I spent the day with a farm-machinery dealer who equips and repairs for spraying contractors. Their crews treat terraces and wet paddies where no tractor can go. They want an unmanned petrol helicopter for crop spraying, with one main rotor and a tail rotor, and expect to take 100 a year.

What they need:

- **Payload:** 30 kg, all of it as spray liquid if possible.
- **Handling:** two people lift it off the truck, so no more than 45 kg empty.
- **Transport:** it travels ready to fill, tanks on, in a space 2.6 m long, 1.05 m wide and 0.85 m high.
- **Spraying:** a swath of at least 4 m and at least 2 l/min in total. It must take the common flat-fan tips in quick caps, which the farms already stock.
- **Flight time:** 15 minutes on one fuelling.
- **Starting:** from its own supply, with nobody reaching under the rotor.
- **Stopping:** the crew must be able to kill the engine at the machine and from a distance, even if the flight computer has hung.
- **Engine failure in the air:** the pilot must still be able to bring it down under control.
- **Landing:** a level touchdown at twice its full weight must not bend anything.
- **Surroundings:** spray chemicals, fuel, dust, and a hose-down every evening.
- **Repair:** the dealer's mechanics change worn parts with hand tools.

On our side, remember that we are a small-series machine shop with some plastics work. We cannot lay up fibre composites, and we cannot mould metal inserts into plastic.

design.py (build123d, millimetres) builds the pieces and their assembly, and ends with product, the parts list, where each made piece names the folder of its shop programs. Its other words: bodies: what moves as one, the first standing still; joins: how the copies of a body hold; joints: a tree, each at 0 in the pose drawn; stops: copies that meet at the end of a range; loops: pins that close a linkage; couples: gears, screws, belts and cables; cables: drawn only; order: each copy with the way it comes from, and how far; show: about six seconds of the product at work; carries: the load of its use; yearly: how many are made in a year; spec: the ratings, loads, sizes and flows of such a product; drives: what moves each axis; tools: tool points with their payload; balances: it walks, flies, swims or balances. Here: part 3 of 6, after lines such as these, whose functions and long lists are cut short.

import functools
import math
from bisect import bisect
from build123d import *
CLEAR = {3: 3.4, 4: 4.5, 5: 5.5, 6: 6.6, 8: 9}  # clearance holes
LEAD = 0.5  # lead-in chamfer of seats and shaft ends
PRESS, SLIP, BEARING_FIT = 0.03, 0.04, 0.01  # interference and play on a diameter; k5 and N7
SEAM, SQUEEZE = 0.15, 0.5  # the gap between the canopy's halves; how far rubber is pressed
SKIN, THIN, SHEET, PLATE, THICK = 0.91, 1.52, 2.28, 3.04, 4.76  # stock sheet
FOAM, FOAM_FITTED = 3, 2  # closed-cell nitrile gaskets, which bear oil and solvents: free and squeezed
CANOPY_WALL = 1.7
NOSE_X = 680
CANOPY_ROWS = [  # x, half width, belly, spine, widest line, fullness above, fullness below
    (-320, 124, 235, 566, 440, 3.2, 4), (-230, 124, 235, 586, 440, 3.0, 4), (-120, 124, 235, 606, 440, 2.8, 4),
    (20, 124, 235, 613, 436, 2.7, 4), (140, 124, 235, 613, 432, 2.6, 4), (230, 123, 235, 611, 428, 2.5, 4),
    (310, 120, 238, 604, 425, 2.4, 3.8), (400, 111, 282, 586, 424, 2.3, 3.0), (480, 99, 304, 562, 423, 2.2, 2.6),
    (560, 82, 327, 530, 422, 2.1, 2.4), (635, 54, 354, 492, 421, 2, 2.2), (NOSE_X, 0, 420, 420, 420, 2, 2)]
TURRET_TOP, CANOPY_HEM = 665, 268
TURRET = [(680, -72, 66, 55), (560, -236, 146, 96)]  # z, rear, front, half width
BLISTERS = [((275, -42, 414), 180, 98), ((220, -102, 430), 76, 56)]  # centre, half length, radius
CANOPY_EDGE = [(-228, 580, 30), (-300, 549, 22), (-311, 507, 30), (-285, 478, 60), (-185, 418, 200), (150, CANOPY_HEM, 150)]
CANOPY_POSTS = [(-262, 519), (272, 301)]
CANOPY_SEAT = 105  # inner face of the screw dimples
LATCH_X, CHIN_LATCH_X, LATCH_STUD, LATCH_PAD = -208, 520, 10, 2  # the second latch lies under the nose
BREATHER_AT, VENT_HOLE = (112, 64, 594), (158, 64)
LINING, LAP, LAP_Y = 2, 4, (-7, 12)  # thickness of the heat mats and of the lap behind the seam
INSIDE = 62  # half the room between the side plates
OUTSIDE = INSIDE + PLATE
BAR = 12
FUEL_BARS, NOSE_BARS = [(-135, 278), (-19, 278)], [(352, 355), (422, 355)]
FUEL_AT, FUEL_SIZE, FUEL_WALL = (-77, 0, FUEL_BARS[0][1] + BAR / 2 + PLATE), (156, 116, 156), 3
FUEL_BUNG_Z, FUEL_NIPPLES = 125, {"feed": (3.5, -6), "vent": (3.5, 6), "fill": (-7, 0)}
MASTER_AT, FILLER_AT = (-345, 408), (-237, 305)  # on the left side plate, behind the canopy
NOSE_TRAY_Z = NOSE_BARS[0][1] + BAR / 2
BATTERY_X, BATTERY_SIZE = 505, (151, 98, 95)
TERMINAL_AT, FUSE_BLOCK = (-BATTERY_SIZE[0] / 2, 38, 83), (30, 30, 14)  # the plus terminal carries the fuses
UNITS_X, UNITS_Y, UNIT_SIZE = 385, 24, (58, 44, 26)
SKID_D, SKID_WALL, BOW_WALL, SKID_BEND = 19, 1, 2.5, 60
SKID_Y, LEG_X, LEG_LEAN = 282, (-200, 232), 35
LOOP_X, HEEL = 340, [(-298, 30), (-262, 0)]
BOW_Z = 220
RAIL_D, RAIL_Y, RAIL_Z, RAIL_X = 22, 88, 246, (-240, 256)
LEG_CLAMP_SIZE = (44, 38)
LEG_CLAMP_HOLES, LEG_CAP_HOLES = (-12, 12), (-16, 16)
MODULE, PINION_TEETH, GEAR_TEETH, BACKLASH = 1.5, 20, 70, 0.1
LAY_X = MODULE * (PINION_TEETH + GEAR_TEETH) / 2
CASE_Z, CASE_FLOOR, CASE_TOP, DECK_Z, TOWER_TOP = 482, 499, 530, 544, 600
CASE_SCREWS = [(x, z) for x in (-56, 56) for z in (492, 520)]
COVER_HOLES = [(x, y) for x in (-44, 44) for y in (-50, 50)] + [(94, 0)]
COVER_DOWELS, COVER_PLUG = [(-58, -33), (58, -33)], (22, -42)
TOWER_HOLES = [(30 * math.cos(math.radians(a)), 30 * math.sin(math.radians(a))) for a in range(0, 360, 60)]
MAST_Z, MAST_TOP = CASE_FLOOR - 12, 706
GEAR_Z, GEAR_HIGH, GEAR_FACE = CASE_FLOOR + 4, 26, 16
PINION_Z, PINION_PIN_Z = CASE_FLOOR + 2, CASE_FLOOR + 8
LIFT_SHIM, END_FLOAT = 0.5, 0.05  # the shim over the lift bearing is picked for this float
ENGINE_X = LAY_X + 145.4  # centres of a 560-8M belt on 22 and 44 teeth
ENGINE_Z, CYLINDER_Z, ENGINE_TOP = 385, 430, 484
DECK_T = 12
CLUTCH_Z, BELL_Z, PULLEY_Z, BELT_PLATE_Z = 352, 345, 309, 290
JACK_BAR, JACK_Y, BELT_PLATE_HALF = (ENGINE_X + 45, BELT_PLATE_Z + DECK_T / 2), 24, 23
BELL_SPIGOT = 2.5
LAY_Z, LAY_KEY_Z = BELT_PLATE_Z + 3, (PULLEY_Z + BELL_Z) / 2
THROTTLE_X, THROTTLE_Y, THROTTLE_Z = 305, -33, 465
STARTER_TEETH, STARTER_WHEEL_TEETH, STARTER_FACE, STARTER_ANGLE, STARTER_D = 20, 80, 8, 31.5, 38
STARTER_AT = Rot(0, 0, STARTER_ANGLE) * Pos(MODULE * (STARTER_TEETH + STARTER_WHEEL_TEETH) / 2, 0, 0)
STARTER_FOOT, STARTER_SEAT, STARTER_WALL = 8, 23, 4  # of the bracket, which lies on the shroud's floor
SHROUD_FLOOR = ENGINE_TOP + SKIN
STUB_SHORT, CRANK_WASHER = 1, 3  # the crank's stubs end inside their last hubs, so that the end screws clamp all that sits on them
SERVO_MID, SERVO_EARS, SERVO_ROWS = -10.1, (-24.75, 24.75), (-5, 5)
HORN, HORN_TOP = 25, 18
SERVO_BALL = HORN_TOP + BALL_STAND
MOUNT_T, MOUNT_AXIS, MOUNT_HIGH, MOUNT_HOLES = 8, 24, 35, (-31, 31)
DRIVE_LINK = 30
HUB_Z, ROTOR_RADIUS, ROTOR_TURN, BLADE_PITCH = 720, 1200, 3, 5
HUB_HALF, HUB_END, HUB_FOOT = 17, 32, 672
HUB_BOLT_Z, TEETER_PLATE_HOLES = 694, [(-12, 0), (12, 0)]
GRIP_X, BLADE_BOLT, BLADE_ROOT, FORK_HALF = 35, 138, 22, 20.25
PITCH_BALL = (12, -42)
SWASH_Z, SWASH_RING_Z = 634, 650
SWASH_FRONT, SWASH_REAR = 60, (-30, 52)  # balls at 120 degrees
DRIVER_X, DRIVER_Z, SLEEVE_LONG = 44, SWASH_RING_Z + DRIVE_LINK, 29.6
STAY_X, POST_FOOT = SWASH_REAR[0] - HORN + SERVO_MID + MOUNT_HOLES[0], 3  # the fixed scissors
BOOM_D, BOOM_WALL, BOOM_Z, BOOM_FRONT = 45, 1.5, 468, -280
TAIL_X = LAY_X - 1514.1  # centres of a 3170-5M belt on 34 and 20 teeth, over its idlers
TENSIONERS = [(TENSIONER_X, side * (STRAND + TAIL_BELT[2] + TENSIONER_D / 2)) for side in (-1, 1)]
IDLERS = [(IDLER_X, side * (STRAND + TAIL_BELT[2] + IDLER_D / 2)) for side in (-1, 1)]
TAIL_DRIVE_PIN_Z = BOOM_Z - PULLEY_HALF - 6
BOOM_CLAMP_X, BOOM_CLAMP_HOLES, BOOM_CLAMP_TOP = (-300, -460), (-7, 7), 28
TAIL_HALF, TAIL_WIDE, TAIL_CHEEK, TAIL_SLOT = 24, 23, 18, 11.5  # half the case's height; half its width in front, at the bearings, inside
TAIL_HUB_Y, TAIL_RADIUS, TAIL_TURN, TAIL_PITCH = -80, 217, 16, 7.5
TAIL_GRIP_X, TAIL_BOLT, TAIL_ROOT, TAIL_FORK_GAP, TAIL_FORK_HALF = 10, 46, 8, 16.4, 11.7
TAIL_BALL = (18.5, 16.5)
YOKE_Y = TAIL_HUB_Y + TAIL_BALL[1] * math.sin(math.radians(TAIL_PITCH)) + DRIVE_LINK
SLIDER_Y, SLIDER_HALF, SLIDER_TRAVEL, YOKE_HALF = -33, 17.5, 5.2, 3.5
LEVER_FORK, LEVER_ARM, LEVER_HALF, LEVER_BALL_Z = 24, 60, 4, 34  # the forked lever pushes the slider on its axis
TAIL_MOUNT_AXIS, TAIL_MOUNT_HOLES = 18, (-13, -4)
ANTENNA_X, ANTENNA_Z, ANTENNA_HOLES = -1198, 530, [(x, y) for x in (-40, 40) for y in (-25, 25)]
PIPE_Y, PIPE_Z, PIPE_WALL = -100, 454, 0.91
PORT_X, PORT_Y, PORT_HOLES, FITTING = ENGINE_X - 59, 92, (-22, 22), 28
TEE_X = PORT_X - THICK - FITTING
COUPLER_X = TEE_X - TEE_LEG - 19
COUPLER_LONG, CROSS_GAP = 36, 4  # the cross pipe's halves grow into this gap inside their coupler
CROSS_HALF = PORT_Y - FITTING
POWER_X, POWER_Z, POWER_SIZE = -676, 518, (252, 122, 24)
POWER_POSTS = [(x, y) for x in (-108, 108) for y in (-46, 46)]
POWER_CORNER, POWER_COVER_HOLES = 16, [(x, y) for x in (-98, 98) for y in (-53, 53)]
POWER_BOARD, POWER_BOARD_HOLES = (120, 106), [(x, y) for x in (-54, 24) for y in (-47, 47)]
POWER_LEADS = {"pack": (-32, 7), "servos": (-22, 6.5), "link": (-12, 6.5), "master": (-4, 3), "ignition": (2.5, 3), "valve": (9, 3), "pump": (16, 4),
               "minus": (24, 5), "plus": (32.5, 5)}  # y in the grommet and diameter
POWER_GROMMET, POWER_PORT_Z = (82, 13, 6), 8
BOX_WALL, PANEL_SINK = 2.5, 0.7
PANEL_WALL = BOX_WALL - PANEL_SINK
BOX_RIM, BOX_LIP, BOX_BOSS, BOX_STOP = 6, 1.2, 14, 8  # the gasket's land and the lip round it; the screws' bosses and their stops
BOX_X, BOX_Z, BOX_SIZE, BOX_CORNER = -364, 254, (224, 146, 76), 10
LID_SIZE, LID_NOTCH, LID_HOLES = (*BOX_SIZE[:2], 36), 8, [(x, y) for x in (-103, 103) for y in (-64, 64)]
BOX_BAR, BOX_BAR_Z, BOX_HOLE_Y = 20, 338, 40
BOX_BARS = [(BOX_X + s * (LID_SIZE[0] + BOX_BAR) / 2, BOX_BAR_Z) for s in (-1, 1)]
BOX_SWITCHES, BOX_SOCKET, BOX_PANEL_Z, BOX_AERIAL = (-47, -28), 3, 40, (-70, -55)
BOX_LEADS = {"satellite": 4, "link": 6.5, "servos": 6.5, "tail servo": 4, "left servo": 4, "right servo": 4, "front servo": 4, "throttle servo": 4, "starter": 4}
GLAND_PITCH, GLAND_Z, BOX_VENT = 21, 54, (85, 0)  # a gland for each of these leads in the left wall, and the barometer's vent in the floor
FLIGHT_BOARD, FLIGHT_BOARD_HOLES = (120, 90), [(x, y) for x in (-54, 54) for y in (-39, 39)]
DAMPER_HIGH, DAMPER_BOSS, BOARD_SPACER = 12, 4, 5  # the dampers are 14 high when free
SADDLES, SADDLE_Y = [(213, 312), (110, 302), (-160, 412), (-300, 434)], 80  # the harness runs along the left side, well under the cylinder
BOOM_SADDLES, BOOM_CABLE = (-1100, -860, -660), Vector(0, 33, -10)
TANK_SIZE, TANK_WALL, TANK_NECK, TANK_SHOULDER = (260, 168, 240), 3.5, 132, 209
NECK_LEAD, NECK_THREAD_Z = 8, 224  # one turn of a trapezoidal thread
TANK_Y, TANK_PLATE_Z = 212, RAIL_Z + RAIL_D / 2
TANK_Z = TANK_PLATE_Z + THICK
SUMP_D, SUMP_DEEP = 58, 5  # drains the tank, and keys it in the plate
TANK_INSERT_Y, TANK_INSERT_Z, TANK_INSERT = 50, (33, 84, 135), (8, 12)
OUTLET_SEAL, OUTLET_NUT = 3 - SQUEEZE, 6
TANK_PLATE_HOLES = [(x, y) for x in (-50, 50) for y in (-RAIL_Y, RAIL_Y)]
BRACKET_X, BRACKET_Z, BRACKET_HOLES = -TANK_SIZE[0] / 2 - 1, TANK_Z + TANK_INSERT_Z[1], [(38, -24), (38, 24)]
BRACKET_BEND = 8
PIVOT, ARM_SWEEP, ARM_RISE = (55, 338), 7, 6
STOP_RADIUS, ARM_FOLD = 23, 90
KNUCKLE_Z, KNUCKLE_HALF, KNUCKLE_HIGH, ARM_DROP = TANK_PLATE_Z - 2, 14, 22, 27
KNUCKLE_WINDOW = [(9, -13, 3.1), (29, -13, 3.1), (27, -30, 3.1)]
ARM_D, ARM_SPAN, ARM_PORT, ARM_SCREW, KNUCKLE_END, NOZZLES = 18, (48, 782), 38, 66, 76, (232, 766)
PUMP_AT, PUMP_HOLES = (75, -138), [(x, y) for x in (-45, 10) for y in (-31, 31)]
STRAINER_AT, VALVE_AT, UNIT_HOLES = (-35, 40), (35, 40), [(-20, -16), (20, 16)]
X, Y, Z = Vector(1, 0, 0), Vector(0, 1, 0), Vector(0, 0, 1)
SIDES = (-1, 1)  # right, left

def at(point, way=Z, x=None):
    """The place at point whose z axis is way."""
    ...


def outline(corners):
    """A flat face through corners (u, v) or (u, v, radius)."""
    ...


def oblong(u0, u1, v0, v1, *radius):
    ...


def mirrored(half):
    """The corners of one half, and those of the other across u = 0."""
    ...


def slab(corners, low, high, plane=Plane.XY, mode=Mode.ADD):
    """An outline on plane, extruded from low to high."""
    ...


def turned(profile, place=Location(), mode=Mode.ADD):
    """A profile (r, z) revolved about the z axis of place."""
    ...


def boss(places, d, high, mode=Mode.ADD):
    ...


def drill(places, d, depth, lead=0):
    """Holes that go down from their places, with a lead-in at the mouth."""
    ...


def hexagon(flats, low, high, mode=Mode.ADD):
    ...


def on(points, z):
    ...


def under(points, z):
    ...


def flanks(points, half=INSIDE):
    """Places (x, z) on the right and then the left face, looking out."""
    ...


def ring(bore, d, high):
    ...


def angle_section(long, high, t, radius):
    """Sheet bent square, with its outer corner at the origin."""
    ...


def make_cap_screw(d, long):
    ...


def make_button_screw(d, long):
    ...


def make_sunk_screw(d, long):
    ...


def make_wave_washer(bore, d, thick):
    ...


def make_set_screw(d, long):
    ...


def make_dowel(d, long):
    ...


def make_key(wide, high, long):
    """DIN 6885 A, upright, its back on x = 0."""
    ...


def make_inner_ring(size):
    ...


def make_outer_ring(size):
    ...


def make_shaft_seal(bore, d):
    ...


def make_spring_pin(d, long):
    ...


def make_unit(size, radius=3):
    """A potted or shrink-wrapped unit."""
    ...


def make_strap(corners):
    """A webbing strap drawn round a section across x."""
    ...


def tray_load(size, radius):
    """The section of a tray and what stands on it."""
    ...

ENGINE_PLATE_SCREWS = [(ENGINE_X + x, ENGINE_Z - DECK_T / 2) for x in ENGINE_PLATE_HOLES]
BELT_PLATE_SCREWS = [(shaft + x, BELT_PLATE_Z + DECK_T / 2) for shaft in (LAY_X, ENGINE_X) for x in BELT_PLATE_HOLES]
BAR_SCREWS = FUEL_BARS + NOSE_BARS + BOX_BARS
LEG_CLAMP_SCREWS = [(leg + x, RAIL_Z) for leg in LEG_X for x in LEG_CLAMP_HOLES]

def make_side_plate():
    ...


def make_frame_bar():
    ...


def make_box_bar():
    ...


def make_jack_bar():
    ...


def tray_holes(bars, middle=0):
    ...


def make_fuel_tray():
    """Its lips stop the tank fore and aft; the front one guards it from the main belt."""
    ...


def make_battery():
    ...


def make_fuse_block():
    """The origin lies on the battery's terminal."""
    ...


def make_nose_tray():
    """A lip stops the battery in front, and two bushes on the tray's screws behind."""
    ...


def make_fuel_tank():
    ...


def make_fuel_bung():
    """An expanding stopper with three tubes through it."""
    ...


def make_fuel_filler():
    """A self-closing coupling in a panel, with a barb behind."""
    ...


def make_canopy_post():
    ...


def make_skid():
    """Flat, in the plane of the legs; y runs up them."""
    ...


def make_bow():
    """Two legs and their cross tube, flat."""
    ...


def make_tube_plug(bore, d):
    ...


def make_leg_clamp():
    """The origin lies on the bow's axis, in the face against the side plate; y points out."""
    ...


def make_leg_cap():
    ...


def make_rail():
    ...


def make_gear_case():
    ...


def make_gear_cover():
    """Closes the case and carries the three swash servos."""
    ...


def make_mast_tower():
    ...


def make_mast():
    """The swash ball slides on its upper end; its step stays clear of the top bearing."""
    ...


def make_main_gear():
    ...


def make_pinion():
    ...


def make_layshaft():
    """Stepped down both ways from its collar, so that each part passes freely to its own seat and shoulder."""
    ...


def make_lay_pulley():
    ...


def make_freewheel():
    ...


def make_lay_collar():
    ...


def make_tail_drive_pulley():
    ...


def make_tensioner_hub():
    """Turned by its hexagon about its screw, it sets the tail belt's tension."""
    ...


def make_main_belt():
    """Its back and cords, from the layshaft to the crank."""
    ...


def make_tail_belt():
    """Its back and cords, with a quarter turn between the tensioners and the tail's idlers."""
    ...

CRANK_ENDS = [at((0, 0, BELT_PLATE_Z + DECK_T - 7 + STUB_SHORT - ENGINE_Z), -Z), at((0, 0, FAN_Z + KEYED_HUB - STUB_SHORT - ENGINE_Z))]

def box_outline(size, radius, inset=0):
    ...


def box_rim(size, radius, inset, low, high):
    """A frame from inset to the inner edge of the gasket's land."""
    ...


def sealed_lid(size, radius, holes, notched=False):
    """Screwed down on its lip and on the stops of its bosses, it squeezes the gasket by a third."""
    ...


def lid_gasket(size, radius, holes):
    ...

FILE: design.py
def make_power_base():
    with BuildPart() as base:
        slab(box_outline(POWER_SIZE, POWER_CORNER), 0, PLATE)
        drill(on(POWER_POSTS, PLATE), CLEAR[4], PLATE)
        drill(on(POWER_COVER_HOLES, PLATE), CLEAR[3], PLATE)
        drill(on(POWER_BOARD_HOLES, PLATE), 3, PLATE)
    return base.part


GROMMET_X = POWER_SIZE[0] / 2 - 1.5 - POWER_GROMMET[2]


def grommet_outline(inset=0):
    wide, high, _ = POWER_GROMMET
    return mirrored([(wide / 2 - inset, FOAM_FITTED - inset), (wide / 2 - 2 - inset, FOAM_FITTED + high - inset, 4 - inset)])


def make_power_cover():
    """It comes down over the grommet, so that it lifts off with the leads in place."""
    long, _, high = POWER_SIZE
    with BuildPart() as cover:
        sealed_lid(POWER_SIZE, POWER_CORNER, POWER_COVER_HOLES)
        slab(box_outline(POWER_SIZE, POWER_CORNER, 10), high - PANEL_SINK, high, mode=Mode.SUBTRACT)
        slab(oblong(GROMMET_X - 2, long / 2 - 1, -43, 43), FOAM_FITTED, high - 6)
        slab(grommet_outline(SQUEEZE), GROMMET_X, GROMMET_X + POWER_GROMMET[2], Plane.YZ, Mode.SUBTRACT)
        slab(grommet_outline(2.5), GROMMET_X - 2, long / 2, Plane.YZ, Mode.SUBTRACT)
        drill(under(POWER_COVER_HOLES, 0), 4, 8)
    return cover.part


def make_power_grommet():
    """Each lead is laid into its own hole through a knife cut from below."""
    with BuildPart() as grommet:
        slab(grommet_outline(), 0, POWER_GROMMET[2])
        for y, d in POWER_LEADS.values():
            drill([(y, POWER_PORT_Z, POWER_GROMMET[2])], d, POWER_GROMMET[2])
    return grommet.part


def make_power_gasket():
    return lid_gasket(POWER_SIZE, POWER_CORNER, POWER_COVER_HOLES)


def board(size, holes):
    with BuildPart() as part:
        slab(oblong(-size[0] / 2, size[0] / 2, -size[1] / 2, size[1] / 2), 0, 1.6)
        drill(on(holes, 1.6), 3.2, 1.6)
    return part.part


def make_power_board():
    return board(POWER_BOARD, POWER_BOARD_HOLES)


def make_flight_board():
    return board(FLIGHT_BOARD, FLIGHT_BOARD_HOLES)


def make_board_ballast():
    """Its weight tunes the flight board's dampers to half the rotor's frequency"""
    long, wide = FLIGHT_BOARD
    with BuildPart() as ballast:
        slab(oblong(-long / 2, long / 2, -wide / 2, wide / 2, 3), 0, SHEET)
        drill(on(FLIGHT_BOARD_HOLES, SHEET), CLEAR[3], SHEET)
    return ballast.part


def make_board_damper():
    """A hollow bulb between two threaded bosses, which meet in a hard landing"""
    skin = [(1.5, 0), (5, 0), (5, 1), (12, 1, 4.9)]
    hollow = [(0, DAMPER_BOSS), (5, DAMPER_BOSS), (5, 2.4), (10.6, 2.4, 3.5)]
    with BuildPart() as damper:
        for half, mode in ((skin, Mode.ADD), (hollow, Mode.SUBTRACT)):
            turned(half + [(r, DAMPER_HIGH - z, *radius) for r, z, *radius in reversed(half)], mode=mode)
        drill([at((0, 12, DAMPER_HIGH / 2), Y)], 1.5, 2)  # vent
    return damper.part


def box_ends(half):
    return [at((end * half, side * BOX_HOLE_Y, BOX_BAR_Z - BOX_Z - BOX_SIZE[2]), X * end) for end in SIDES for side in SIDES]


def box_panel(side, x, z):
    return at((x, side * (BOX_SIZE[1] / 2 - PANEL_SINK), z), Y * side, Z)


BOX_PORTS = {name: box_panel(1, (k - len(BOX_LEADS) // 2) * GLAND_PITCH, GLAND_Z) for k, name in enumerate(BOX_LEADS)}


def make_flight_box():
    long, _, high = BOX_SIZE
    with BuildPart() as box:
        slab(box_outline(BOX_SIZE, BOX_CORNER), 0, high)
        fillet(box.edges().group_by(Axis.Z)[0], 2)
        slab(box_outline(BOX_SIZE, BOX_CORNER, BOX_WALL), BOX_WALL, high, mode=Mode.SUBTRACT)
        box_rim(BOX_SIZE, BOX_CORNER, BOX_LIP, high - 4, high)
        boss(on(LID_HOLES, high - 13), BOX_BOSS, 13)
        drill(on(LID_HOLES, high), 5, 10)
        for side in SIDES:
            slab(oblong(5, high - 9, 16 - long / 2, long / 2 - 16, 2), -PANEL_SINK, 0, Plane(box_panel(side, 0, 0) * Pos(0, 0, PANEL_SINK)), Mode.SUBTRACT)
        drill([box_panel(-1, x, BOX_PANEL_Z) for x in BOX_SWITCHES], 6.2, PANEL_WALL)
        drill([box_panel(-1, BOX_SOCKET, BOX_PANEL_Z)], 16.2, PANEL_WALL)
        drill([*BOX_PORTS.values(), Pos(*BOX_VENT, BOX_WALL)], 12.2, BOX_WALL)
        drill(on([BOX_AERIAL], BOX_WALL), 6.2, BOX_WALL)
        drill(on(FLIGHT_BOARD_HOLES, BOX_WALL), CLEAR[3], BOX_WALL)  # the silicone dampers seal these
    return box.part


def make_flight_lid():
    """The box hangs on four blind inserts in its ends."""
    with BuildPart() as lid:
        sealed_lid(LID_SIZE, BOX_CORNER, LID_HOLES, notched=True)
        drill(on(LID_HOLES, LID_SIZE[2]), CLEAR[4], LID_SIZE[2])
        boss(box_ends(LID_SIZE[0] / 2 - 14), 11, 13)
        drill(box_ends(LID_SIZE[0] / 2), 5, 11.5)
    return lid.part


def make_flight_gasket():
    return lid_gasket(LID_SIZE, BOX_CORNER, LID_HOLES)


def make_box_vent():
    with BuildPart() as vent:
        hexagon(17, 0, 6)
        boss([(0, 0, -8)], 12, 8)
        drill([(0, 0, 4)], 6, 12)
        drill([at((0, 9, 3), Y)], 2, 18)
    return vent.part


def make_toggle_switch():
    with BuildPart() as switch:
        slab(oblong(-6.5, 6.5, -4, 4), -13, -PANEL_WALL)
        turned([(0, -PANEL_WALL), (3, -PANEL_WALL), (3, 5), (1.3, 5), (1.6, 14), (0, 14.8)])
    return switch.part


def make_master_switch():
    with BuildPart() as switch:
        slab(oblong(-14.5, 14.5, -10.5, 10.5, 1), -PLATE - 20, -PLATE)
        turned([(0, -PLATE), (6, -PLATE), (6, 9), (2.2, 9), (3, 25), (0, 26.5)])
    return switch.part


def make_cable_saddle(bore, reach, seat=0):
    """A loop along z, on a foot that lies reach below it in y; seat is the diameter of a tube that it sticks on."""
    with BuildPart() as saddle:
        Cylinder(bore / 2 + 1.5, 6)
        slab(oblong(-3, 3, -reach, 0), -3, 3)
        slab(oblong(-8, 8, -reach - (2 if seat else 0), 2 - reach), -10, 10)
        drill([(0, 0, 3)], bore, 6)
        if seat:
            drill([(0, -reach - seat / 2, 10)], seat, 20)
    return saddle.part


def make_panel_nut(d, flats, high=2.5):
    with BuildPart() as nut:
        hexagon(flats, 0, high)
        drill([(0, 0, high)], d, high)
    return nut.part


def make_service_socket():
    with BuildPart() as socket:
        turned([(0, -10), (8, -10), (8, 0), (9.5, 0), (9.5, 2), (8, 2), (8, 6), (6, 6), (6, 0), (0, 0)])
    return socket.part


def make_aerial():
    with BuildPart() as aerial:
        turned([(0, -7), (3, -7), (3, 0), (4.5, 0), (4.5, 5), (0, 5)])
        boss([at((0, 0, 3), (-0.4, 0, 1))], 2, 48)
    return aerial.part


# ---------------------------------------------------------------- spray kit
def tank_body(wall=0):
    """As moulded, with the neck still shut; y points to the helicopter. With wall, the room inside."""
    a, b, slope = TANK_SIZE[0] / 2 - wall, TANK_SIZE[1] / 2 - wall, math.radians(30)
    peak = TANK_SHOULDER + TANK_NECK / 2 * math.tan(slope) - wall / math.cos(slope)
    sump, floor, neck = SUMP_D / 2 - wall, wall - SUMP_DEEP, TANK_NECK / 2 - wall
    with BuildPart() as body:
        slab(mirrored([(a, -b, 70 - wall), (a, b, 24 - wall)]), wall, peak)
        turned([(0, 0), (200, 0), (200, peak - 200 * math.tan(slope)), (50, peak - 50 * math.tan(slope)), (0, peak - 50 * math.tan(slope))], mode=Mode.INTERSECT)
        fillet(body.edges().filter_by(lambda e: e.bounding_box().min.Z > 120 and e.bounding_box().max.Z < TANK_SHOULDER - wall), 20 - wall)
        fillet(body.edges().group_by(Axis.Z)[0], 22 - wall)
        turned([(0, floor), (sump, floor, 4 - wall), (sump, wall, wall + 0.8), (sump + 8, wall), (sump + 8, 10), (0, 10)])
        turned([(0, 190), (neck, 190), (neck, TANK_SIZE[2] - wall, wall / 2), (0, TANK_SIZE[2] - wall)])
    return body.part


def tank_inserts(end):
    return [at((end * TANK_SIZE[0] / 2, TANK_INSERT_Y, z), X * end) for z in TANK_INSERT_Z]


def insert_profile(over=0):
    """What is bedded in the wall, with that much round it."""
    r, deep = TANK_INSERT[0] / 2 + over, TANK_INSERT[1] + over
    return [(0, -deep - 0.6), (r, -deep, over + 2), (r + over / 4, 0), (0, 0)]


def thread_turn(root, crest, z):
    """One turn of the neck's or the cap's thread, from height z."""
    section = Plane.XZ * outline([(root, z - 2), (crest, z - 0.8), (crest, z + 0.8), (root, z + 2)])
    sweep(Rot(0, 0, 20) * section, Rot(0, 0, 20) * Edge.make_helix(NECK_LEAD, NECK_LEAD, root, (0, 0, z)), is_frenet=True)


def tank_moulding():
    """The wall closes over pins in the mould and stays unbroken; the inserts are pressed hot into these blind pockets, not moulded in"""
    with BuildPart() as moulding:
        add(tank_body())
        thread_turn(TANK_NECK / 2 - 0.5, TANK_NECK / 2 + 2.5, NECK_THREAD_Z)
        for place in tank_inserts(-1) + tank_inserts(1):
            turned(insert_profile(), place, Mode.SUBTRACT)
    return moulding.part


def tank_hollow():
    with BuildPart() as hollow:
        add(tank_body(TANK_WALL))
        for place in tank_inserts(-1) + tank_inserts(1):
            turned(insert_profile(3), place, Mode.SUBTRACT)
    return hollow.part


def make_tank():
    with BuildPart() as tank:
        add(tank_moulding())
        add(tank_hollow(), mode=Mode.SUBTRACT)
        drill([(0, 0, TANK_SIZE[2])], TANK_NECK - 16, 2 * TANK_WALL)
        drill(under([(0, 0)], -SUMP_DEEP), 16.5, 2 * TANK_WALL)
    return tank.part


def make_tank_cap():
    """The origin lies on the neck's rim."""
    r = TANK_NECK / 2 + 3
    with BuildPart() as cap:
        turned([(r + 1, -26), (r + 8, -26), (r + 8, -22), (r + 4, -21), (r + 3, 5, 5), (22, 7), (22, 2), (r - 1, 2), (r, 1), (r, -25)])
        rib = Plane.XZ * outline([(-1, -23), (4.8, -23), (3.5, 1, 2), (-1, 2)])
        extrude([place * rib for place in PolarLocations(r + 3, 12)], 2.5, both=True)
        thread_turn(r + 0.5, r - 2.5, NECK_THREAD_Z - TANK_SIZE[2] - 2.5)
    return cap.part


def make_cap_gasket():
    """90 N squeeze it, which takes 5 N m on the cap."""
    return ring(TANK_NECK - 12, TANK_NECK - 2, FOAM)


def make_cap_breather():
    with BuildPart() as vent:
        turned([(0, -5), (21.5, -5), (22 + SQUEEZE, -4), (22 + SQUEEZE, 0), (26, 0), (25, 5, 2), (8, 6), (0, 6)])
        drill([(side * 10, 0, 6) for side in SIDES], 5, 3)
        drill([(side * 10, 0, 6) for side in SIDES], 2, 11)
    return vent.part


def make_tank_insert():
    with BuildPart() as insert:
        turned(insert_profile(PRESS / 2))
        boss([(0, 0, 0)], 10, 1)
        drill([(0, 0, 1)], 5, 11)
    return insert.part

def make_tank_outlet():
    """Its flange presses the gasket on the tank's outside; the hose's coupling shuts when it is pulled."""
    top = OUTLET_SEAL + TANK_WALL + OUTLET_NUT
    with BuildPart() as outlet:
        turned([(0, -20), (8, -20), (8, -4), (13, -4), (13, 0), (8, 0), (8, top), (0, top)])
        turned([(0, 0), (7, 0), (7, 17), (4, 17), (4, 28), (0, 28)], at((0, 0, -12), Y))
        drill([(0, 0, top)], 8, top + 16)
        drill([at((0, 28, -12), Y)], 5, 28)
    return outlet.part


def make_tank_bracket():
    """x runs aft along the side plate, y out along the tank."""
    reach, rise = TANK_Y - TANK_INSERT_Y - OUTSIDE, TANK_INSERT_Z[2] - TANK_INSERT_Z[1]
    with BuildPart() as bracket:
        slab(angle_section(50, reach + 11, THICK, BRACKET_BEND), -rise - 11, rise + 11)
        half = [(0, 36), (reach - 30, 36, 10), (reach - 12, rise + 11, 6), (reach + 11, rise + 11, 8)]
        slab(half + [(c[0], -c[1], *c[2:]) for c in reversed(half)], 0, 50, Plane.YZ, Mode.INTERSECT)
        drill([at((0, reach, z - TANK_INSERT_Z[1]), -X) for z in TANK_INSERT_Z], CLEAR[5], THICK)
        drill([at((0, 44, 0), -X)], 40, THICK)
        drill([at((x, 0, z), -Y) for x, z in BRACKET_HOLES], CLEAR[5], THICK)
    return bracket.part


def placed_holes(middle, holes):
    return [(middle[0] + x, middle[1] + y) for x, y in holes]


SPRAY_UNIT_HOLES = placed_holes(PUMP_AT, PUMP_HOLES) + placed_holes(STRAINER_AT, UNIT_HOLES) + placed_holes(VALVE_AT, UNIT_HOLES)


def make_tank_plate():
    """Carries both tanks, the pump and the arms' pivots, each with a curved slot that stops the arm."""
    x, y = PIVOT
    side = [(96, 182, 20), (72, y - 50, 20), (x + 18, y + 34, 16), (x - 36, y + 34, 32), (x - 36, y - 40, 15), (-70, y - 85, 25)]
    with BuildPart() as plate:
        slab(side + [(u, -v, r) for u, v, r in reversed(side)], 0, THICK)
        drill(on(TANK_PLATE_HOLES, THICK), CLEAR[5], THICK)
        drill(on(SPRAY_UNIT_HOLES, THICK), 4, THICK)
        drill([(0, side * TANK_Y, THICK) for side in SIDES], SUMP_D + 2, THICK)
        drill([(0, side * 135, THICK) for side in SIDES], 50, THICK)
        drill([(x, side * y, THICK) for side in SIDES], 10, THICK)
        with BuildSketch():
            SlotArc(Edge.make_circle(STOP_RADIUS, Plane((x, y, 0)), 90 - ARM_SWEEP, 90 - ARM_SWEEP + ARM_FOLD), 5.3)
            mirror(about=Plane.XZ)
        extrude(amount=THICK, dir=Z, mode=Mode.SUBTRACT)
    return plate.part


def along_arm(s):
    """The place at s on a spray arm's axis, in its knuckle; x points out along it."""
    return Pos(0, 0, -ARM_DROP) * Rot(0, -ARM_RISE, 0) * Pos(s, 0, 0)


def make_knuckle():
    """The origin lies on the pivot, in the top face."""
    corners = [(along_arm(s) * Pos(0, 0, z)).position for s, z in ((KNUCKLE_END - 28, 13), (KNUCKLE_END, 13), (KNUCKLE_END, -13), (28, -13))]
    neck, top, chin, heel = [(p.X, p.Z) for p in corners]
    with BuildPart() as knuckle:
        slab([(-13, 0), (32, 0, 4), (*neck, 8), top, chin, (*heel, 6), (14, -KNUCKLE_HIGH, 7), (-13, -KNUCKLE_HIGH, 3)], -KNUCKLE_HALF, KNUCKLE_HALF, Plane.XZ)
        slab(KNUCKLE_WINDOW, -KNUCKLE_HALF, KNUCKLE_HALF, Plane.XZ, Mode.SUBTRACT)
        drill([along_arm(ARM_SCREW) * at((0, KNUCKLE_HALF, 0), Y)], 4, 2 * KNUCKLE_HALF)
        drill([(0, 0, 0)], 10, KNUCKLE_HIGH)
        drill([(STOP_RADIUS, 0, 0)], 4.98, 10)
        mouth = along_arm(KNUCKLE_END) * Rot(0, 90, 0)
        drill([mouth], ARM_D + 0.1, KNUCKLE_END - ARM_SPAN[0], LEAD)
        drill([mouth], 7, KNUCKLE_END - ARM_PORT)
        drill([along_arm(ARM_PORT) * at((0, KNUCKLE_HALF, 0), Y)], 10, 2 * KNUCKLE_HALF)  # M10 x 1 ports
    return knuckle.part


def make_arm_pivot():
    shank = TANK_Z - KNUCKLE_Z + KNUCKLE_HIGH - 4
    with BuildPart() as pivot:
        turned([(0, 6), (9.5, 6), (11, 4.5), (11, 0), (5 + PRESS / 2, 0), (5 + PRESS / 2, -THICK), (5 - SLIP / 2, -THICK - LEAD),
                (5 - SLIP / 2, LEAD - shank), (4.5, -shank), (3.1, -shank), (3.1, -shank - 2.5), (4, -shank - 2.5),
                (4, -shank - 16), (3, -shank - 17), (0, -shank - 17)])
    return pivot.part


def make_arm_tube():
    with BuildPart() as tube:
        boss([at((0, 0, 0), X)], ARM_D, ARM_SPAN[1] - ARM_SPAN[0])
        drill([at((0, 0, 0), -X)], ARM_D - 3, ARM_SPAN[1] - ARM_SPAN[0])
        drill([(s - ARM_SPAN[0], 0, 0) for s in NOZZLES], 6, ARM_D)
    return tube.part


def make_nozzle_body():
    """Clamps on the wet boom; the side cap holds the drip stop's diaphragm."""
    with BuildPart() as body:
        boss([at((-11, 0, 0), X)], 30, 22)
        slab(oblong(-22, -10, -5, 5, 3), -7, 7, Plane.YZ)
        boss([(0, -17.5, -7)], 7, 15)
        turned([(0, -10), (10, -10), (10, -36), (7.5, -39), (7.5, -45), (10, -46), (10, -50), (8, -50), (8, -60), (0, -60)])
        turned([(0, 0), (9, 0), (9, 11), (13, 11), (13, 23, 3), (0, 23)], at((0, 0, -28), Y))
        drill([at((11, 0, 0), X)], ARM_D, 22)
        drill([(0, 0, 0)], 6, 60)
    return body.part


def make_nozzle_cap():
    with BuildPart() as cap:
        turned([(8, -50), (11, -50), (11, -63), (6, -65), (4, -69), (0.75, -69), (0.75, -60), (8, -60)])
        for side in SIDES:
            slab(oblong(side * 12 - 2, side * 12 + 2, -62, -51, 0.8), -1.5, 1.5, Plane.YZ)
    return cap.part


def make_hose_elbow():
    with BuildPart() as elbow:
        boss([(0, 0, -7)], 10, 24)
        hexagon(13, 0, 5)
        boss([at((0, 0, 11), -X)], 11, 20)
        drill(under([(0, 0)], -7), 6, 20)
        drill([at((-20, 0, 11), -X)], 8, 14)
        drill([at((-20, 0, 11), -X)], 5, 20)
    return elbow.part


def make_port_plug():
    with BuildPart() as plug:
        turned([(0, -7), (5, -7), (5, 0), (7, 0), (7, 3), (0, 3)])
        hexagon(5, -2, 3, Mode.SUBTRACT)
    return plug.part


def make_pump():
    """Hangs by its foot, which lies on z = 0; both barbs point inward."""
    with BuildPart() as pump:
        slab(oblong(-52, 17, -37, 37, 5), -3, 0)
        slab(oblong(-40, 5, -12, 12), -12, 0)
        boss([at((-62, 0, -34), X)], 48, 82)
        slab(oblong(-29, 29, -64, -5, 12), 20, 58, Plane.YZ)
        boss([at((x, 28, -48), Y) for x in (28, 50)], 8, 15)
        drill(on(PUMP_HOLES, 0), CLEAR[4], 3)
    return pump.part


def three_way_unit(d, deep):
    """A foot, a block and a round body below; each unit adds its own barbs."""
    slab(oblong(-26, 26, -22, 22, 6), -3, 0)
    slab(oblong(-15, 15, -15, 15, 4), -24, 0)
    boss([(0, 0, -deep)], d, deep - 24)
    drill(on(UNIT_HOLES, 0), CLEAR[4], 3)


def make_strainer():
    with BuildPart() as strainer:
        three_way_unit(34, 84)
        boss([at((0, -28, -76), Y)], 8, 56)
        boss([at((0, 0, -84), -Z)], 14, 14)
        boss([at((0, 0, -92), X)], 8, 20)
    return strainer.part


def make_valve():
    with BuildPart() as valve:
        three_way_unit(28, 84)
        boss([at((0, -26, -76), Y)], 8, 52)
        boss([at((0, 0, -48), X)], 8, 28)
    return valve.part


# ---------------------------------------------------------------- canopy
# Each hangs on two screws and comes off to its own side; a lap keeps the seam flush, and two latches hold it shut.
def flowing(rows, s):
    """The row at s, on curves that pass through the given rows and never overshoot them."""
    k = min(max(bisect([r[0] for r in rows], s) - 1, 0), len(rows) - 2)
    rates = [[(v - u) / (b[0] - a[0]) for u, v in zip(a, b)] for a, b in zip(rows, rows[1:])]
    slopes = [rates[0], *([2 * p * q / (p + q) if p * q > 0 else 0 for p, q in zip(a, b)] for a, b in zip(rates, rates[1:])), rates[-1]]
    h = rows[k + 1][0] - rows[k][0]
    t = (s - rows[k][0]) / h
    return [(1 + 2 * t) * (1 - t) ** 2 * a + t * (1 - t) ** 2 * h * p + t * t * (3 - 2 * t) * b + t * t * (t - 1) * h * q
            for a, b, p, q in zip(rows[k], rows[k + 1], slopes[k], slopes[k + 1])][1:]


@functools.cache
def canopy_row(x):
    return flowing([(-math.sqrt(NOSE_X - r[0]), *r[1:]) for r in CANOPY_ROWS], -math.sqrt(NOSE_X - x))


def canopy_fullness(p):
    """1 on the teardrop's skin, more outside it."""
    half, belly, spine, mid, above, below = canopy_row(p.X)
    high, n = (spine - mid, above) if p.Z > mid else (mid - belly, below)
    return (abs(p.Y / half) ** n + abs((p.Z - mid) / high) ** n) ** (1 / n)


def canopy_section(x, wall):
    """The teardrop's outline across X, wall inside its skin."""
    half, belly, spine, mid = canopy_row(x)[:4]
    centre, points = Vector(x, 0, mid), []
    for turn in map(math.radians, range(90, 450, 15)):
        way = Vector(0, half * math.sin(turn), (spine - mid if math.cos(turn) > 0 else mid - belly) * math.cos(turn))
        p = centre + way / canopy_fullness(centre + way)
        normal = Vector(*(canopy_fullness(p + step) - canopy_fullness(p - step) for step in ((0.2, 0, 0), (0, 0.2, 0), (0, 0, 0.2)))).normalized()
        points.append(p - way * (wall / normal.dot(way)))
    return Wire([Edge.make_spline(points, periodic=True, parameters=list(range(len(points) + 1)))])


def blended(body, swelling, radius):
    """Two solids as one, with a fillet where they meet."""
    both = body.fuse(swelling)
    return both.fillet(radius, new_edges(body, swelling, combined=both))


def teardrop(wall):
    stations = [*range(CANOPY_ROWS[0][0], 240, 70), *range(240, 561, 40), *(NOSE_X - wall - d for d in (74, 46, 26, 12, 4, 0.5))]
    return Solid.make_loft([canopy_section(x, wall) for x in stations])


@functools.cache
def canopy_body(wall=0):
    """Teardrop, turret, and the right side's blisters and screw dimples; with wall, the room inside them."""
    leans = [wall * math.hypot(1, (a - b) / (TURRET[0][0] - TURRET[1][0])) for a, b in zip(*TURRET)]
    rings = [(z, rear + leans[1], front - leans[2], half - leans[3]) for z, rear, front, half in TURRET]
    turret = Solid.make_loft([Wire([Edge.make_ellipse((front - rear) / 2, half, Plane(((rear + front) / 2, 0, z)))]) for z, rear, front, half in rings])
    body = blended(teardrop(wall), turret, 16 + wall)
    for centre, long, radius in BLISTERS:
        arc = Edge.make_ellipse(long - wall, radius - wall, start_angle=0, end_angle=180)
        body = blended(body, Pos(centre) * Solid.revolve(Face(Wire([arc, Edge.make_line(arc @ 1, arc @ 0)])), 360, Axis.X), 24 + wall)
    seat = Plane.XZ.offset(CANOPY_SEAT + CANOPY_WALL - wall)
    return body.cut(*[seat * Pos(post) * Solid.make_cone(9 + 0.4 * wall, 29 + 0.4 * wall, 20) for post in CANOPY_POSTS])


def canopy_trim():
    """The canopy's outline from the side."""
    return outline([(CANOPY_EDGE[0][0], TURRET_TOP), *CANOPY_EDGE, (NOSE_X + 10, CANOPY_HEM), (NOSE_X + 10, TURRET_TOP)])


@functools.cache
def make_canopy_right():
    with BuildPart() as half:
        extrude(Plane.XZ.offset(SEAM / 2) * canopy_trim(), 200, dir=-Y)
        add(canopy_body(), mode=Mode.INTERSECT)
        add(canopy_body(CANOPY_WALL), mode=Mode.SUBTRACT)
        with Locations(Plane.XZ.offset(CANOPY_SEAT)), Locations(*CANOPY_POSTS):
            Cylinder(3, 10, mode=Mode.SUBTRACT)
    return half.part


def make_canopy_left():
    with BuildPart() as half:
        add(make_canopy_right().mirror(Plane.XZ))
        drill(on([VENT_HOLE], BREATHER_AT[2] + 16), 8, 30)
    return half.part


def canopy_lining(corners, low, high):
    """What lies on the canopy's inside within that outline, between y = low and high."""
    with BuildPart() as lining:
        slab(corners, -high, -low, Plane.XZ)
        add(canopy_body(CANOPY_WALL), mode=Mode.INTERSECT)
        add(canopy_body(CANOPY_WALL + LINING), mode=Mode.SUBTRACT)
    return lining.part


def make_canopy_lap():
    with BuildPart() as lap:
        slab([(350, 440), (440, 440), (440, CANOPY_HEM), (NOSE_X + 10, CANOPY_HEM), (NOSE_X + 10, TURRET_TOP), (350, TURRET_TOP)], -LAP_Y[1], -LAP_Y[0], Plane.XZ)
        add(teardrop(CANOPY_WALL), mode=Mode.INTERSECT)
        add(teardrop(CANOPY_WALL + LAP), mode=Mode.SUBTRACT)
    return lap.part


def make_heat_shield():
    """Lines the right half beside cylinder, port, header and cone, out to the edge that the cone passes"""
    return canopy_lining([(-40, 362), (300, 362, 20), (300, 500, 20), (-302, 508), (-302, 500), *CANOPY_EDGE[3:5]], -170, -70)


def make_left_heat_shield():
    with BuildPart() as mat:
        add(canopy_lining(oblong(60, 300, 362, 500, 20), -170, -70).mirror(Plane.XZ))
    return mat.part


def on_seam(x, side):
    """The place on the spine (1) or the belly (-1); z points out."""
    before, here, after = (Vector(s, 0, canopy_row(s)[2 if side > 0 else 1]) for s in (x - 1, x, x + 1))
    return at(here, (after - before).cross(Y) * side, (after - before) * side)


def make_latch_stud(place, side):
    """The latch's foot (-1) or its keeper (1), bedded on the canopy."""
    head = LATCH_PAD + 2.6
    with BuildPart() as foot:
        slab(oblong(-13, 13, side * 0.5, side * 20, 4), -8, LATCH_PAD)
        turned([(0, 0), (2.5, 0), (2.5, head), (4, head), (4, head + 1), (0, head + 1)], Pos(0, side * LATCH_STUD, 0))
        add(canopy_body().moved(place.inverse()), mode=Mode.SUBTRACT)
    return foot.part


def make_latch_hook():
    """Swings on the foot's stud, and its slot draws the keeper's in."""
    with BuildPart() as hook:
        slab(oblong(-13, 13, -20, 20, 4), LATCH_PAD + 0.05, LATCH_PAD + 2.55)
        slab([(14, 0), (0.5, LATCH_STUD - 2.6), (-2.53, LATCH_STUD - 2.6, 2.5), (-2.53, LATCH_STUD + 2.53, 2.5), (14, LATCH_STUD + 2.53)], 0, 5, mode=Mode.SUBTRACT)
        drill([(0, -LATCH_STUD, 5)], 5.06, 5)
    return hook.part


def make_fuel_breather():
    """A clear trap on a self-adhesive saddle, at the top of the fuel tank's vent line."""
    with BuildPart() as trap:
        slab(oblong(-12, 12, -6, 6, 2), -20, 14)
        turned([(0, -20), (9, -20, 3), (9, 16, 3), (2.5, 16), (2.5, 28), (0, 28)], at((0, 0, 18), X))
        add(canopy_body().moved(Pos(BREATHER_AT).inverse()), mode=Mode.SUBTRACT)
    return trap.part


# ---------------------------------------------------------------- where things go
def link_end(ball, toward):
    """An eye on that ball, pointing at the link's other end."""
    along, axis = (toward.position - ball.position).normalized(), ball.z_axis.direction
    return at(ball.position, axis - along * axis.dot(along), along)


def link_middle(link, long):
    """The top of something of that length in the middle of a link."""
    a, b = (ball.position for ball in link)
    return at((a + b) / 2, b - a) * Pos(0, 0, long / 2)


def lifted(places, z):
    return [place * Pos(0, 0, z) for place in places]


def spots(points, z, origin=Location()):
    return [origin * Pos(x, y, z) for x, y in points]


def both_faces(places, z):
    """Looking out, that far under each place and then that far over it."""
    return lifted([place * Rot(180, 0, 0) for place in places] + places, z)


FLIP = Rot(180, 0, 0)
LAY, CRANK, TAIL = Pos(LAY_X, 0, 0), Pos(ENGINE_X, 0, 0), Pos(TAIL_X, 0, BOOM_Z)

SERVO_Z = DECK_Z + MOUNT_AXIS
SERVOS = [at((SWASH_FRONT + HORN, SERVO_BALL, SERVO_Z), -Y, -X),
          *(at((SWASH_REAR[0] - HORN, side * (SWASH_REAR[1] - SERVO_BALL), SERVO_Z), Y * side, X) for side in SIDES),
          at((THROTTLE_X, THROTTLE_Y + SERVO_BALL, ENGINE_Z + MOUNT_AXIS), -Y, X),
          TAIL * at((LEVER_FORK + LEVER_ARM - HORN, TAIL_WIDE + TAIL_MOUNT_AXIS, LEVER_BALL_Z - SERVO_BALL), Z, X)]  # front, right, left, throttle, tail
MOUNTS = [at((servo * Pos(SERVO_MID, 0, -MOUNT_T / 2)).position - Z * MOUNT_AXIS, -Y, X) for servo in SERVOS[:4]]
TAIL_MOUNT = Pos((SERVOS[4] * Pos(SERVO_MID, 0, -MOUNT_T / 2)).position - Y * TAIL_MOUNT_AXIS)
MOUNT_SCREWS = [mount * at((x, MOUNT_HIGH + POST_FOOT * (k in (1, 2) and x < 0), 0), Y) for k, mount in enumerate(MOUNTS) for x in MOUNT_HOLES]
TAIL_MOUNT_SCREWS = [TAIL_MOUNT * at((x, 5, 0), Y) for x in TAIL_MOUNT_HOLES]
THROTTLE = at((THROTTLE_X, THROTTLE_Y + SERVO_BALL, THROTTLE_Z), -Y, X)

ROTOR = Rot(0, 0, ROTOR_TURN)
LAYSHAFT = LAY * Rot(0, 0, (180 - ROTOR_TURN * GEAR_TEETH) / PINION_TEETH)
HEAD, SWASH_RING = ROTOR * Pos(0, 0, HUB_Z), ROTOR * Pos(0, 0, SWASH_RING_Z)
FEATHERS = [HEAD * Rot(0, 0, turn) * Rot(-BLADE_PITCH, 0, 0) for turn in (0, 180)]
GRIPS = [feather * Pos(GRIP_X, 0, 0) * Rot(0, 90, 0) for feather in FEATHERS]
BLADES = [feather * Pos(BLADE_BOLT, 0, 0) for feather in FEATHERS]

TAIL_ROTOR = TAIL * at((0, 0, 0), -Y, Z) * Rot(0, 0, -TAIL_TURN)
TAIL_HEAD, YOKE = TAIL_ROTOR * Pos(0, 0, -TAIL_HUB_Y), TAIL_ROTOR * Pos(0, 0, -YOKE_Y)
TAIL_FEATHERS = [TAIL_HEAD * Rot(0, 0, turn) * Rot(180 - TAIL_PITCH, 0, 0) for turn in (0, 180)]
TAIL_GRIPS = [feather * Pos(TAIL_GRIP_X, 0, 0) * Rot(0, 90, 0) for feather in TAIL_FEATHERS]
TAIL_BLADES = [feather * Pos(TAIL_BOLT, 0, 0) for feather in TAIL_FEATHERS]
TAIL_PINS = [TAIL_ROTOR * at((0, 0, z), Y) for z in (0, -TAIL_HUB_Y)]
SLIDER = TAIL * at((0, SLIDER_Y, 0), -Y, X)
LEVER = SLIDER * Pos(LEVER_FORK, 0, 0)
LEVER_PINS = [middle * at((0, side * (SLIDER_HALF + 3), 0), Y * side) for middle in (SLIDER, LEVER) for side in SIDES]

HORN_BALLS = [servo * Pos(HORN, 0, SERVO_BALL) for servo in SERVOS]
STAR_BALLS = [at((SWASH_FRONT, 0, SWASH_Z), -Y), *(at((SWASH_REAR[0], side * SWASH_REAR[1], SWASH_Z), Y * side) for side in SIDES), at((STAY_X + DRIVER_X, 0, SWASH_Z), -X)]
RING_BALLS = [*(Rot(0, 0, turn) * at((*PITCH_BALL, 0), -Y) for turn in (0, 180)), at((DRIVER_X, 0, 0), X)]
LINKS = [*zip(HORN_BALLS, [*STAR_BALLS[:3], THROTTLE * Pos(HORN, 0, SERVO_BALL), LEVER * at((LEVER_ARM, LEVER_BALL_Z, 0), Y)]),
         *((SWASH_RING * ball, feather * at((*PITCH_BALL, 0), -Y)) for ball, feather in zip(RING_BALLS, FEATHERS))]  # five from the servos, two to the grips
DRIVE_BALLS = [SWASH_RING * RING_BALLS[2], *(feather * at((TAIL_BALL[0], -TAIL_BALL[1], 0), -Y) for feather in TAIL_FEATHERS), STAR_BALLS[3]]
SCISSORS = [ROTOR * Pos(0, 0, DRIVER_Z), Pos(STAY_X, 0, SWASH_Z - DRIVE_LINK)]  # turning, fixed
SCISSOR_PINS, KNEES = ([arm * pin for arm in SCISSORS] for pin in (at((0, HUB_HALF + 3, 0), Y), at((DRIVER_X, 0, 0), -Y)))
DRIVE_PINS = [KNEES[0], *(YOKE * Rot(0, 0, turn) * at((*TAIL_BALL, 0), X) for turn in (0, 180)), KNEES[1]]

LAY_BEARINGS = [LAY * Pos(0, 0, z) for z in (LAY_Z, CASE_FLOOR - 9, CASE_TOP)]
TENSIONER_PLACES, IDLER_PLACES = spots(TENSIONERS, BOOM_Z), [TAIL * at((x, 0, z), Y) for x, z in IDLERS]
STARTER = CRANK * STARTER_AT * Pos(0, 0, SHROUD_FLOOR + STARTER_SEAT)
STARTER_SHAFT = STARTER * Rot(0, 0, 180 / STARTER_TEETH)
CRANK_TIPS = [CRANK * Pos(0, 0, ENGINE_Z) * end * Pos(0, 0, STUB_SHORT) for end in CRANK_ENDS]
HUB_BOLT_ENDS = [ROTOR * place for place in flanks([(0, HUB_BOLT_Z)], HUB_HALF)]
TEETER_PLATES = [HEAD * at((0, side * HUB_HALF, 0), Y * side, X) for side in SIDES]
LATCHES = [on_seam(LATCH_X, 1), on_seam(CHIN_LATCH_X, -1)]
CRANK_BEARINGS = [CRANK * Pos(0, 0, z) for z in (BELT_PLATE_Z + DECK_T - 7, PULLEY_Z + BELL_SPIGOT, BELL_Z - BELL_SPIGOT - 7)]
SKIDS = [Pos(0, side * SKID_Y, SKID_D / 2) * Rot(90 + side * LEG_LEAN, 0, 0) for side in SIDES]
HEELS = [skid * at(HEEL[0], Vector(HEEL[0]) - Vector(HEEL[1])) for skid in SKIDS]
LEG_CLAMPS = [Pos(x, side * OUTSIDE, BOW_Z) * Rot(0, 0, 90 - side * 90) for side in SIDES for x in LEG_X]
FLANGES = [at((PORT_X, side * PORT_Y, CYLINDER_Z), -X, -Y) for side in SIDES]
CROSS_PIPES = [at((TEE_X, side * CROSS_HALF, CYLINDER_Z), Y * -side) for side in SIDES]
COUPLERS = [at((COUPLER_X, -PORT_Y, CYLINDER_Z), X, Y), at((TEE_X, -COUPLER_LONG / 2, CYLINDER_Z), Y, -X)]
BATTERY = Pos(BATTERY_X, 0, NOSE_TRAY_Z + PLATE)
TERMINAL = BATTERY * at(TERMINAL_AT, -X, Z)
BOOM_RINGS = [*(at((x, 0, BOOM_Z), -X, -Y) for x in (*BOOM_CLAMP_X, *(POWER_X + x for x, _ in POWER_POSTS[::2]))),
              *(at((ANTENNA_X + x, 0, BOOM_Z), X, Y) for x, _ in ANTENNA_HOLES[::2])]
BUNG = Pos(FUEL_AT) * at((-FUEL_SIZE[0] / 2, 0, FUEL_BUNG_Z), -X, Z)
MASTER, FILLER = (at((x, OUTSIDE, z), Y, Z) for x, z in (MASTER_AT, FILLER_AT))
POWER, BOX, ANTENNA = Pos(POWER_X, 0, POWER_Z), Pos(BOX_X, 0, BOX_Z), Pos(ANTENNA_X, 0, ANTENNA_Z)
LID, BOX_PANEL = BOX * Pos(0, 0, BOX_SIZE[2]), [BOX * box_panel(-1, x, BOX_PANEL_Z) for x in (*BOX_SWITCHES, BOX_SOCKET)]
GLANDS = {name: BOX * port for name, port in BOX_PORTS.items()}
TANKS = [Pos(0, side * TANK_Y, TANK_Z) * Rot(0, 0, 90 + side * 90) for side in SIDES]
SUMPS = lifted(TANKS, -SUMP_DEEP)
KNUCKLES = [Pos(PIVOT[0], side * PIVOT[1], KNUCKLE_Z) * Rot(0, 0, side * (90 - ARM_SWEEP)) for side in SIDES]
NOZZLE_PLACES = [knuckle * along_arm(s) * Rot(0, 0, 90 + side * 90) for side, knuckle in zip(SIDES, KNUCKLES) for s in NOZZLES]


def on_pipe(x):
    return at((x, PIPE_Y, PIPE_Z), X, Y)


def arm_ports(way):
    """The knuckles' front (1) or rear (-1) ports."""
    return [knuckle * along_arm(ARM_PORT) * at((0, -way * side * KNUCKLE_HALF, 0), Y * (-way * side), X) for side, knuckle in zip(SIDES, KNUCKLES)]


def many(places, piece):
    return [place * piece for place in places]


if __name__ == "__main__":
    assembly = Compound(children=[
        *many([at((0, y, 0), -Y, X) for y in (-INSIDE, OUTSIDE)], make_side_plate()),  # Side plate
        *many([Pos(x, 0, z) for x, z in FUEL_BARS + NOSE_BARS], make_frame_bar()),  # Frame bar
        *many([Pos(x, 0, z) for x, z in BOX_BARS], make_box_bar()),  # Box bar
        Pos(JACK_BAR[0], 0, JACK_BAR[1]) * make_jack_bar(),  # Jack bar-1
        *many(flanks([JACK_BAR], OUTSIDE), make_button_screw(5, 12)),  # Jack bar screw
        *many([at((JACK_BAR[0] + BAR / 2, side * JACK_Y, JACK_BAR[1]), X) for side in SIDES], make_cap_screw(5, 40)),  # Jack screw
        *many(flanks(BAR_SCREWS + CASE_SCREWS, OUTSIDE), make_button_screw(5, 12)),  # Frame screw
        *many(flanks(ENGINE_PLATE_SCREWS, OUTSIDE), make_button_screw(5, 12)),  # Engine plate screw
        *many(flanks(BELT_PLATE_SCREWS, OUTSIDE), make_button_screw(5, 12)),  # Belt plate screw
        Pos(FUEL_AT) * Pos(0, 0, -PLATE) * make_fuel_tray(),  # Fuel tray-1
        Pos(BATTERY_X, 0, NOSE_TRAY_Z) * make_nose_tray(),  # Nose tray-1
        *many(spots(tray_holes(FUEL_BARS), FUEL_AT[2]), make_sunk_screw(4, 12)),  # Fuel tray screw
        *many(spots(tray_holes(NOSE_BARS[:1]), NOSE_TRAY_Z + PLATE), make_button_screw(4, 12)),  # Tray screw
        *many(spots(tray_holes(NOSE_BARS[1:]), NOSE_TRAY_Z + PLATE), ring(4.2, 15, 15)),  # Battery stop
        *many(spots(tray_holes(NOSE_BARS[1:]), NOSE_TRAY_Z + PLATE + 15), make_button_screw(4, 25)),  # Battery stop screw
        Pos(FUEL_AT) * make_fuel_tank(),  # Fuel tank-1
        BUNG * make_fuel_bung(),  # Fuel bung-1
        FILLER * make_fuel_filler(),  # Fuel filler-1
        MASTER * make_master_switch(),  # Master switch-1
        *many([FILLER, MASTER], make_panel_nut(12, 14)),  # Panel nut
        Pos(FUEL_AT) * make_strap(tray_load(FUEL_SIZE, 18)),  # Fuel strap-1
        BATTERY * make_battery(),  # Battery-1
        BATTERY * make_strap(tray_load(BATTERY_SIZE, 3)),  # Battery strap-1
        TERMINAL * make_fuse_block(),  # Fuse block-1
        TERMINAL * Pos(0, 0, FUSE_BLOCK[2]) * make_button_screw(5, 25),  # Terminal screw-1
        *many([at((x, SADDLE_Y, z), -X, Z) for x, z in SADDLES], make_cable_saddle(18, SADDLE_Y - OUTSIDE)),  # Cable saddle
        *many([at(BOOM_CABLE + (x, 0, BOOM_Z), X, BOOM_CABLE.cross(X)) for x in BOOM_SADDLES], make_cable_saddle(10, BOOM_CABLE.length - BOOM_D / 2, BOOM_D)),  # Boom saddle
        Pos(UNITS_X, -UNITS_Y, NOSE_TRAY_Z + PLATE) * make_unit(UNIT_SIZE),  # Ignition unit-1
        Pos(UNITS_X, UNITS_Y, NOSE_TRAY_Z + PLATE) * make_unit(UNIT_SIZE),  # Starter controller-1
        *many(flanks(CANOPY_POSTS, OUTSIDE), make_canopy_post()),  # Canopy post
        *many([p * FLIP for p in flanks(CANOPY_POSTS)], make_button_screw(5, 12)),  # Post screw

        *many(SKIDS, make_skid()),  # Skid
        *many(HEELS, make_tube_plug(SKID_D - 2 * SKID_WALL + SQUEEZE, SKID_D)),  # Skid plug
        *many([at((x, 0, BOW_Z), X, Y) for x in LEG_X], make_bow()),  # Bow
        *many(LEG_CLAMPS, make_leg_clamp()),  # Leg clamp
        *many(LEG_CLAMPS, make_leg_cap()),  # Leg cap
        *many([p * FLIP for p in flanks(LEG_CLAMP_SCREWS)], make_cap_screw(5, 12)),  # Leg clamp screw
        *many([clamp * at((x, LEG_CLAMP_SIZE[1] / 2, -13), -Z) for clamp in LEG_CLAMPS for x in LEG_CAP_HOLES], make_cap_screw(4, 20)),  # Leg cap screw
        *many([Pos(0, side * RAIL_Y, RAIL_Z) for side in SIDES], make_rail()),  # Rail
        *many([at((x, side * RAIL_Y, RAIL_Z), X * end) for end, x in zip(SIDES, RAIL_X) for side in SIDES], make_tube_plug(RAIL_D - 4 + SQUEEZE, RAIL_D)),  # Rail plug
        *many([Pos(x, side * RAIL_Y, TANK_PLATE_Z + 5) for side in SIDES for x in LEG_X], make_set_screw(4, 5)),  # Rail set screw
        *many([clamp * at((0, LEG_CLAMP_SIZE[1], RAIL_Z - BOW_Z), Y) for clamp in LEG_CLAMPS], make_button_screw(4, 8)),  # Rail screw

        Pos(0, 0, CASE_Z) * make_gear_case(),  # Gear case-1
        Pos(0, 0, CASE_TOP) * make_gear_cover(),  # Gear cover-1
        *many(spots(COVER_DOWELS, CASE_TOP - 6), make_dowel(4, 14)),  # Cover dowel
        *many(spots(COVER_HOLES, DECK_Z), make_button_screw(5, 25)),  # Cover screw
        Pos(*COVER_PLUG, DECK_Z) * make_port_plug(),  # Case plug-1
        Pos(0, 0, CASE_TOP) * make_mast_tower(),  # Mast tower-1
        *many(spots(TOWER_HOLES, DECK_Z + 6), make_cap_screw(5, 16)),  # Tower screw
        ROTOR * Pos(0, 0, MAST_Z) * make_mast(),  # Mast-1
        ROTOR * Pos(8.5, 0, GEAR_Z + GEAR_HIGH / 2) * make_key(8, 7, 20),  # Gear key-1
        ROTOR * Pos(0, 0, GEAR_Z) * make_main_gear(),  # Main gear-1

        Pos(0, 0, MAST_Z) * make_outer_ring("6005"),  # Foot bearing outer-1
        Pos(0, 0, MAST_Z) * make_inner_ring("6005"),  # Foot bearing inner-1
        Pos(0, 0, GEAR_Z + GEAR_HIGH) * ring(25, 41.8, 3.5),  # Lift bearing washer-1
        Pos(0, 0, GEAR_Z + GEAR_HIGH + 3.5) * ring(26, 42, 7.5),  # Lift bearing race-1
        Pos(0, 0, GEAR_Z + GEAR_HIGH + 11) * ring(30, 42, LIFT_SHIM),  # Lift shim-1
        Pos(0, 0, TOWER_TOP - 19) * make_outer_ring("6004"),  # Top bearing outer-1
        Pos(0, 0, TOWER_TOP - 19) * make_inner_ring("6004"),  # Top bearing inner-1
        Pos(0, 0, TOWER_TOP - 7) * make_shaft_seal(20, 42),  # Mast seal-1
        LAYSHAFT * Pos(0, 0, LAY_Z) * make_layshaft(),  # Layshaft-1
        LAYSHAFT * Pos(0, 0, PINION_Z) * make_pinion(),  # Pinion-1
        *many([LAYSHAFT * at((0, 0, z), Y) for z in (PINION_PIN_Z, TAIL_DRIVE_PIN_Z)], make_spring_pin(5, 24)),  # Layshaft pin
        LAY_BEARINGS[0] * make_outer_ring("6002"),  # Lay foot bearing outer-1
        LAY_BEARINGS[0] * make_inner_ring("6002"),  # Lay foot bearing inner-1
        LAY_BEARINGS[1] * make_outer_ring("6904"),  # Lay case bearing outer-1
        LAY_BEARINGS[1] * make_inner_ring("6904"),  # Lay case bearing inner-1
        LAY_BEARINGS[2] * make_outer_ring("6003"),  # Lay bearing outer-1
        LAY_BEARINGS[2] * make_inner_ring("6003"),  # Lay bearing inner-1
        LAY_BEARINGS[2] * Pos(0, 0, 10) * make_wave_washer(29, 34.6, 0.4),  # Lay wave washer-1
        LAY * Pos(0, 0, CASE_Z + 7) * FLIP * make_shaft_seal(20, 30),  # Lay seal-1
        LAYSHAFT * Pos(0, 0, PULLEY_Z) * make_lay_pulley(),  # Lay pulley-1
        *many([LAYSHAFT * Pos(0, 0, z) for z in (PULLEY_Z, BELL_Z - 12)], make_freewheel()),  # Freewheel
        LAYSHAFT * Pos(6.6, 0, LAY_KEY_Z) * make_key(5, 3, 34),  # Freewheel key-1
        LAYSHAFT * Pos(-21, 0, LAY_KEY_Z) * make_key(2, 2, 36),  # Pulley key-1
        LAY * Pos(0, 0, BELT_PLATE_Z + DECK_T) * make_lay_collar(),  # Lay collar-1
        LAYSHAFT * Pos(0, 0, BOOM_Z) * make_tail_drive_pulley(),  # Tail drive pulley-1
        LAY * Pos(0, 0, (PULLEY_Z + BELL_Z) / 2) * make_main_belt(),  # Main belt-1
        LAY * Pos(0, 0, BOOM_Z) * make_tail_belt(),  # Tail belt-1
        *many(TENSIONER_PLACES, make_tensioner_hub()),  # Tensioner hub
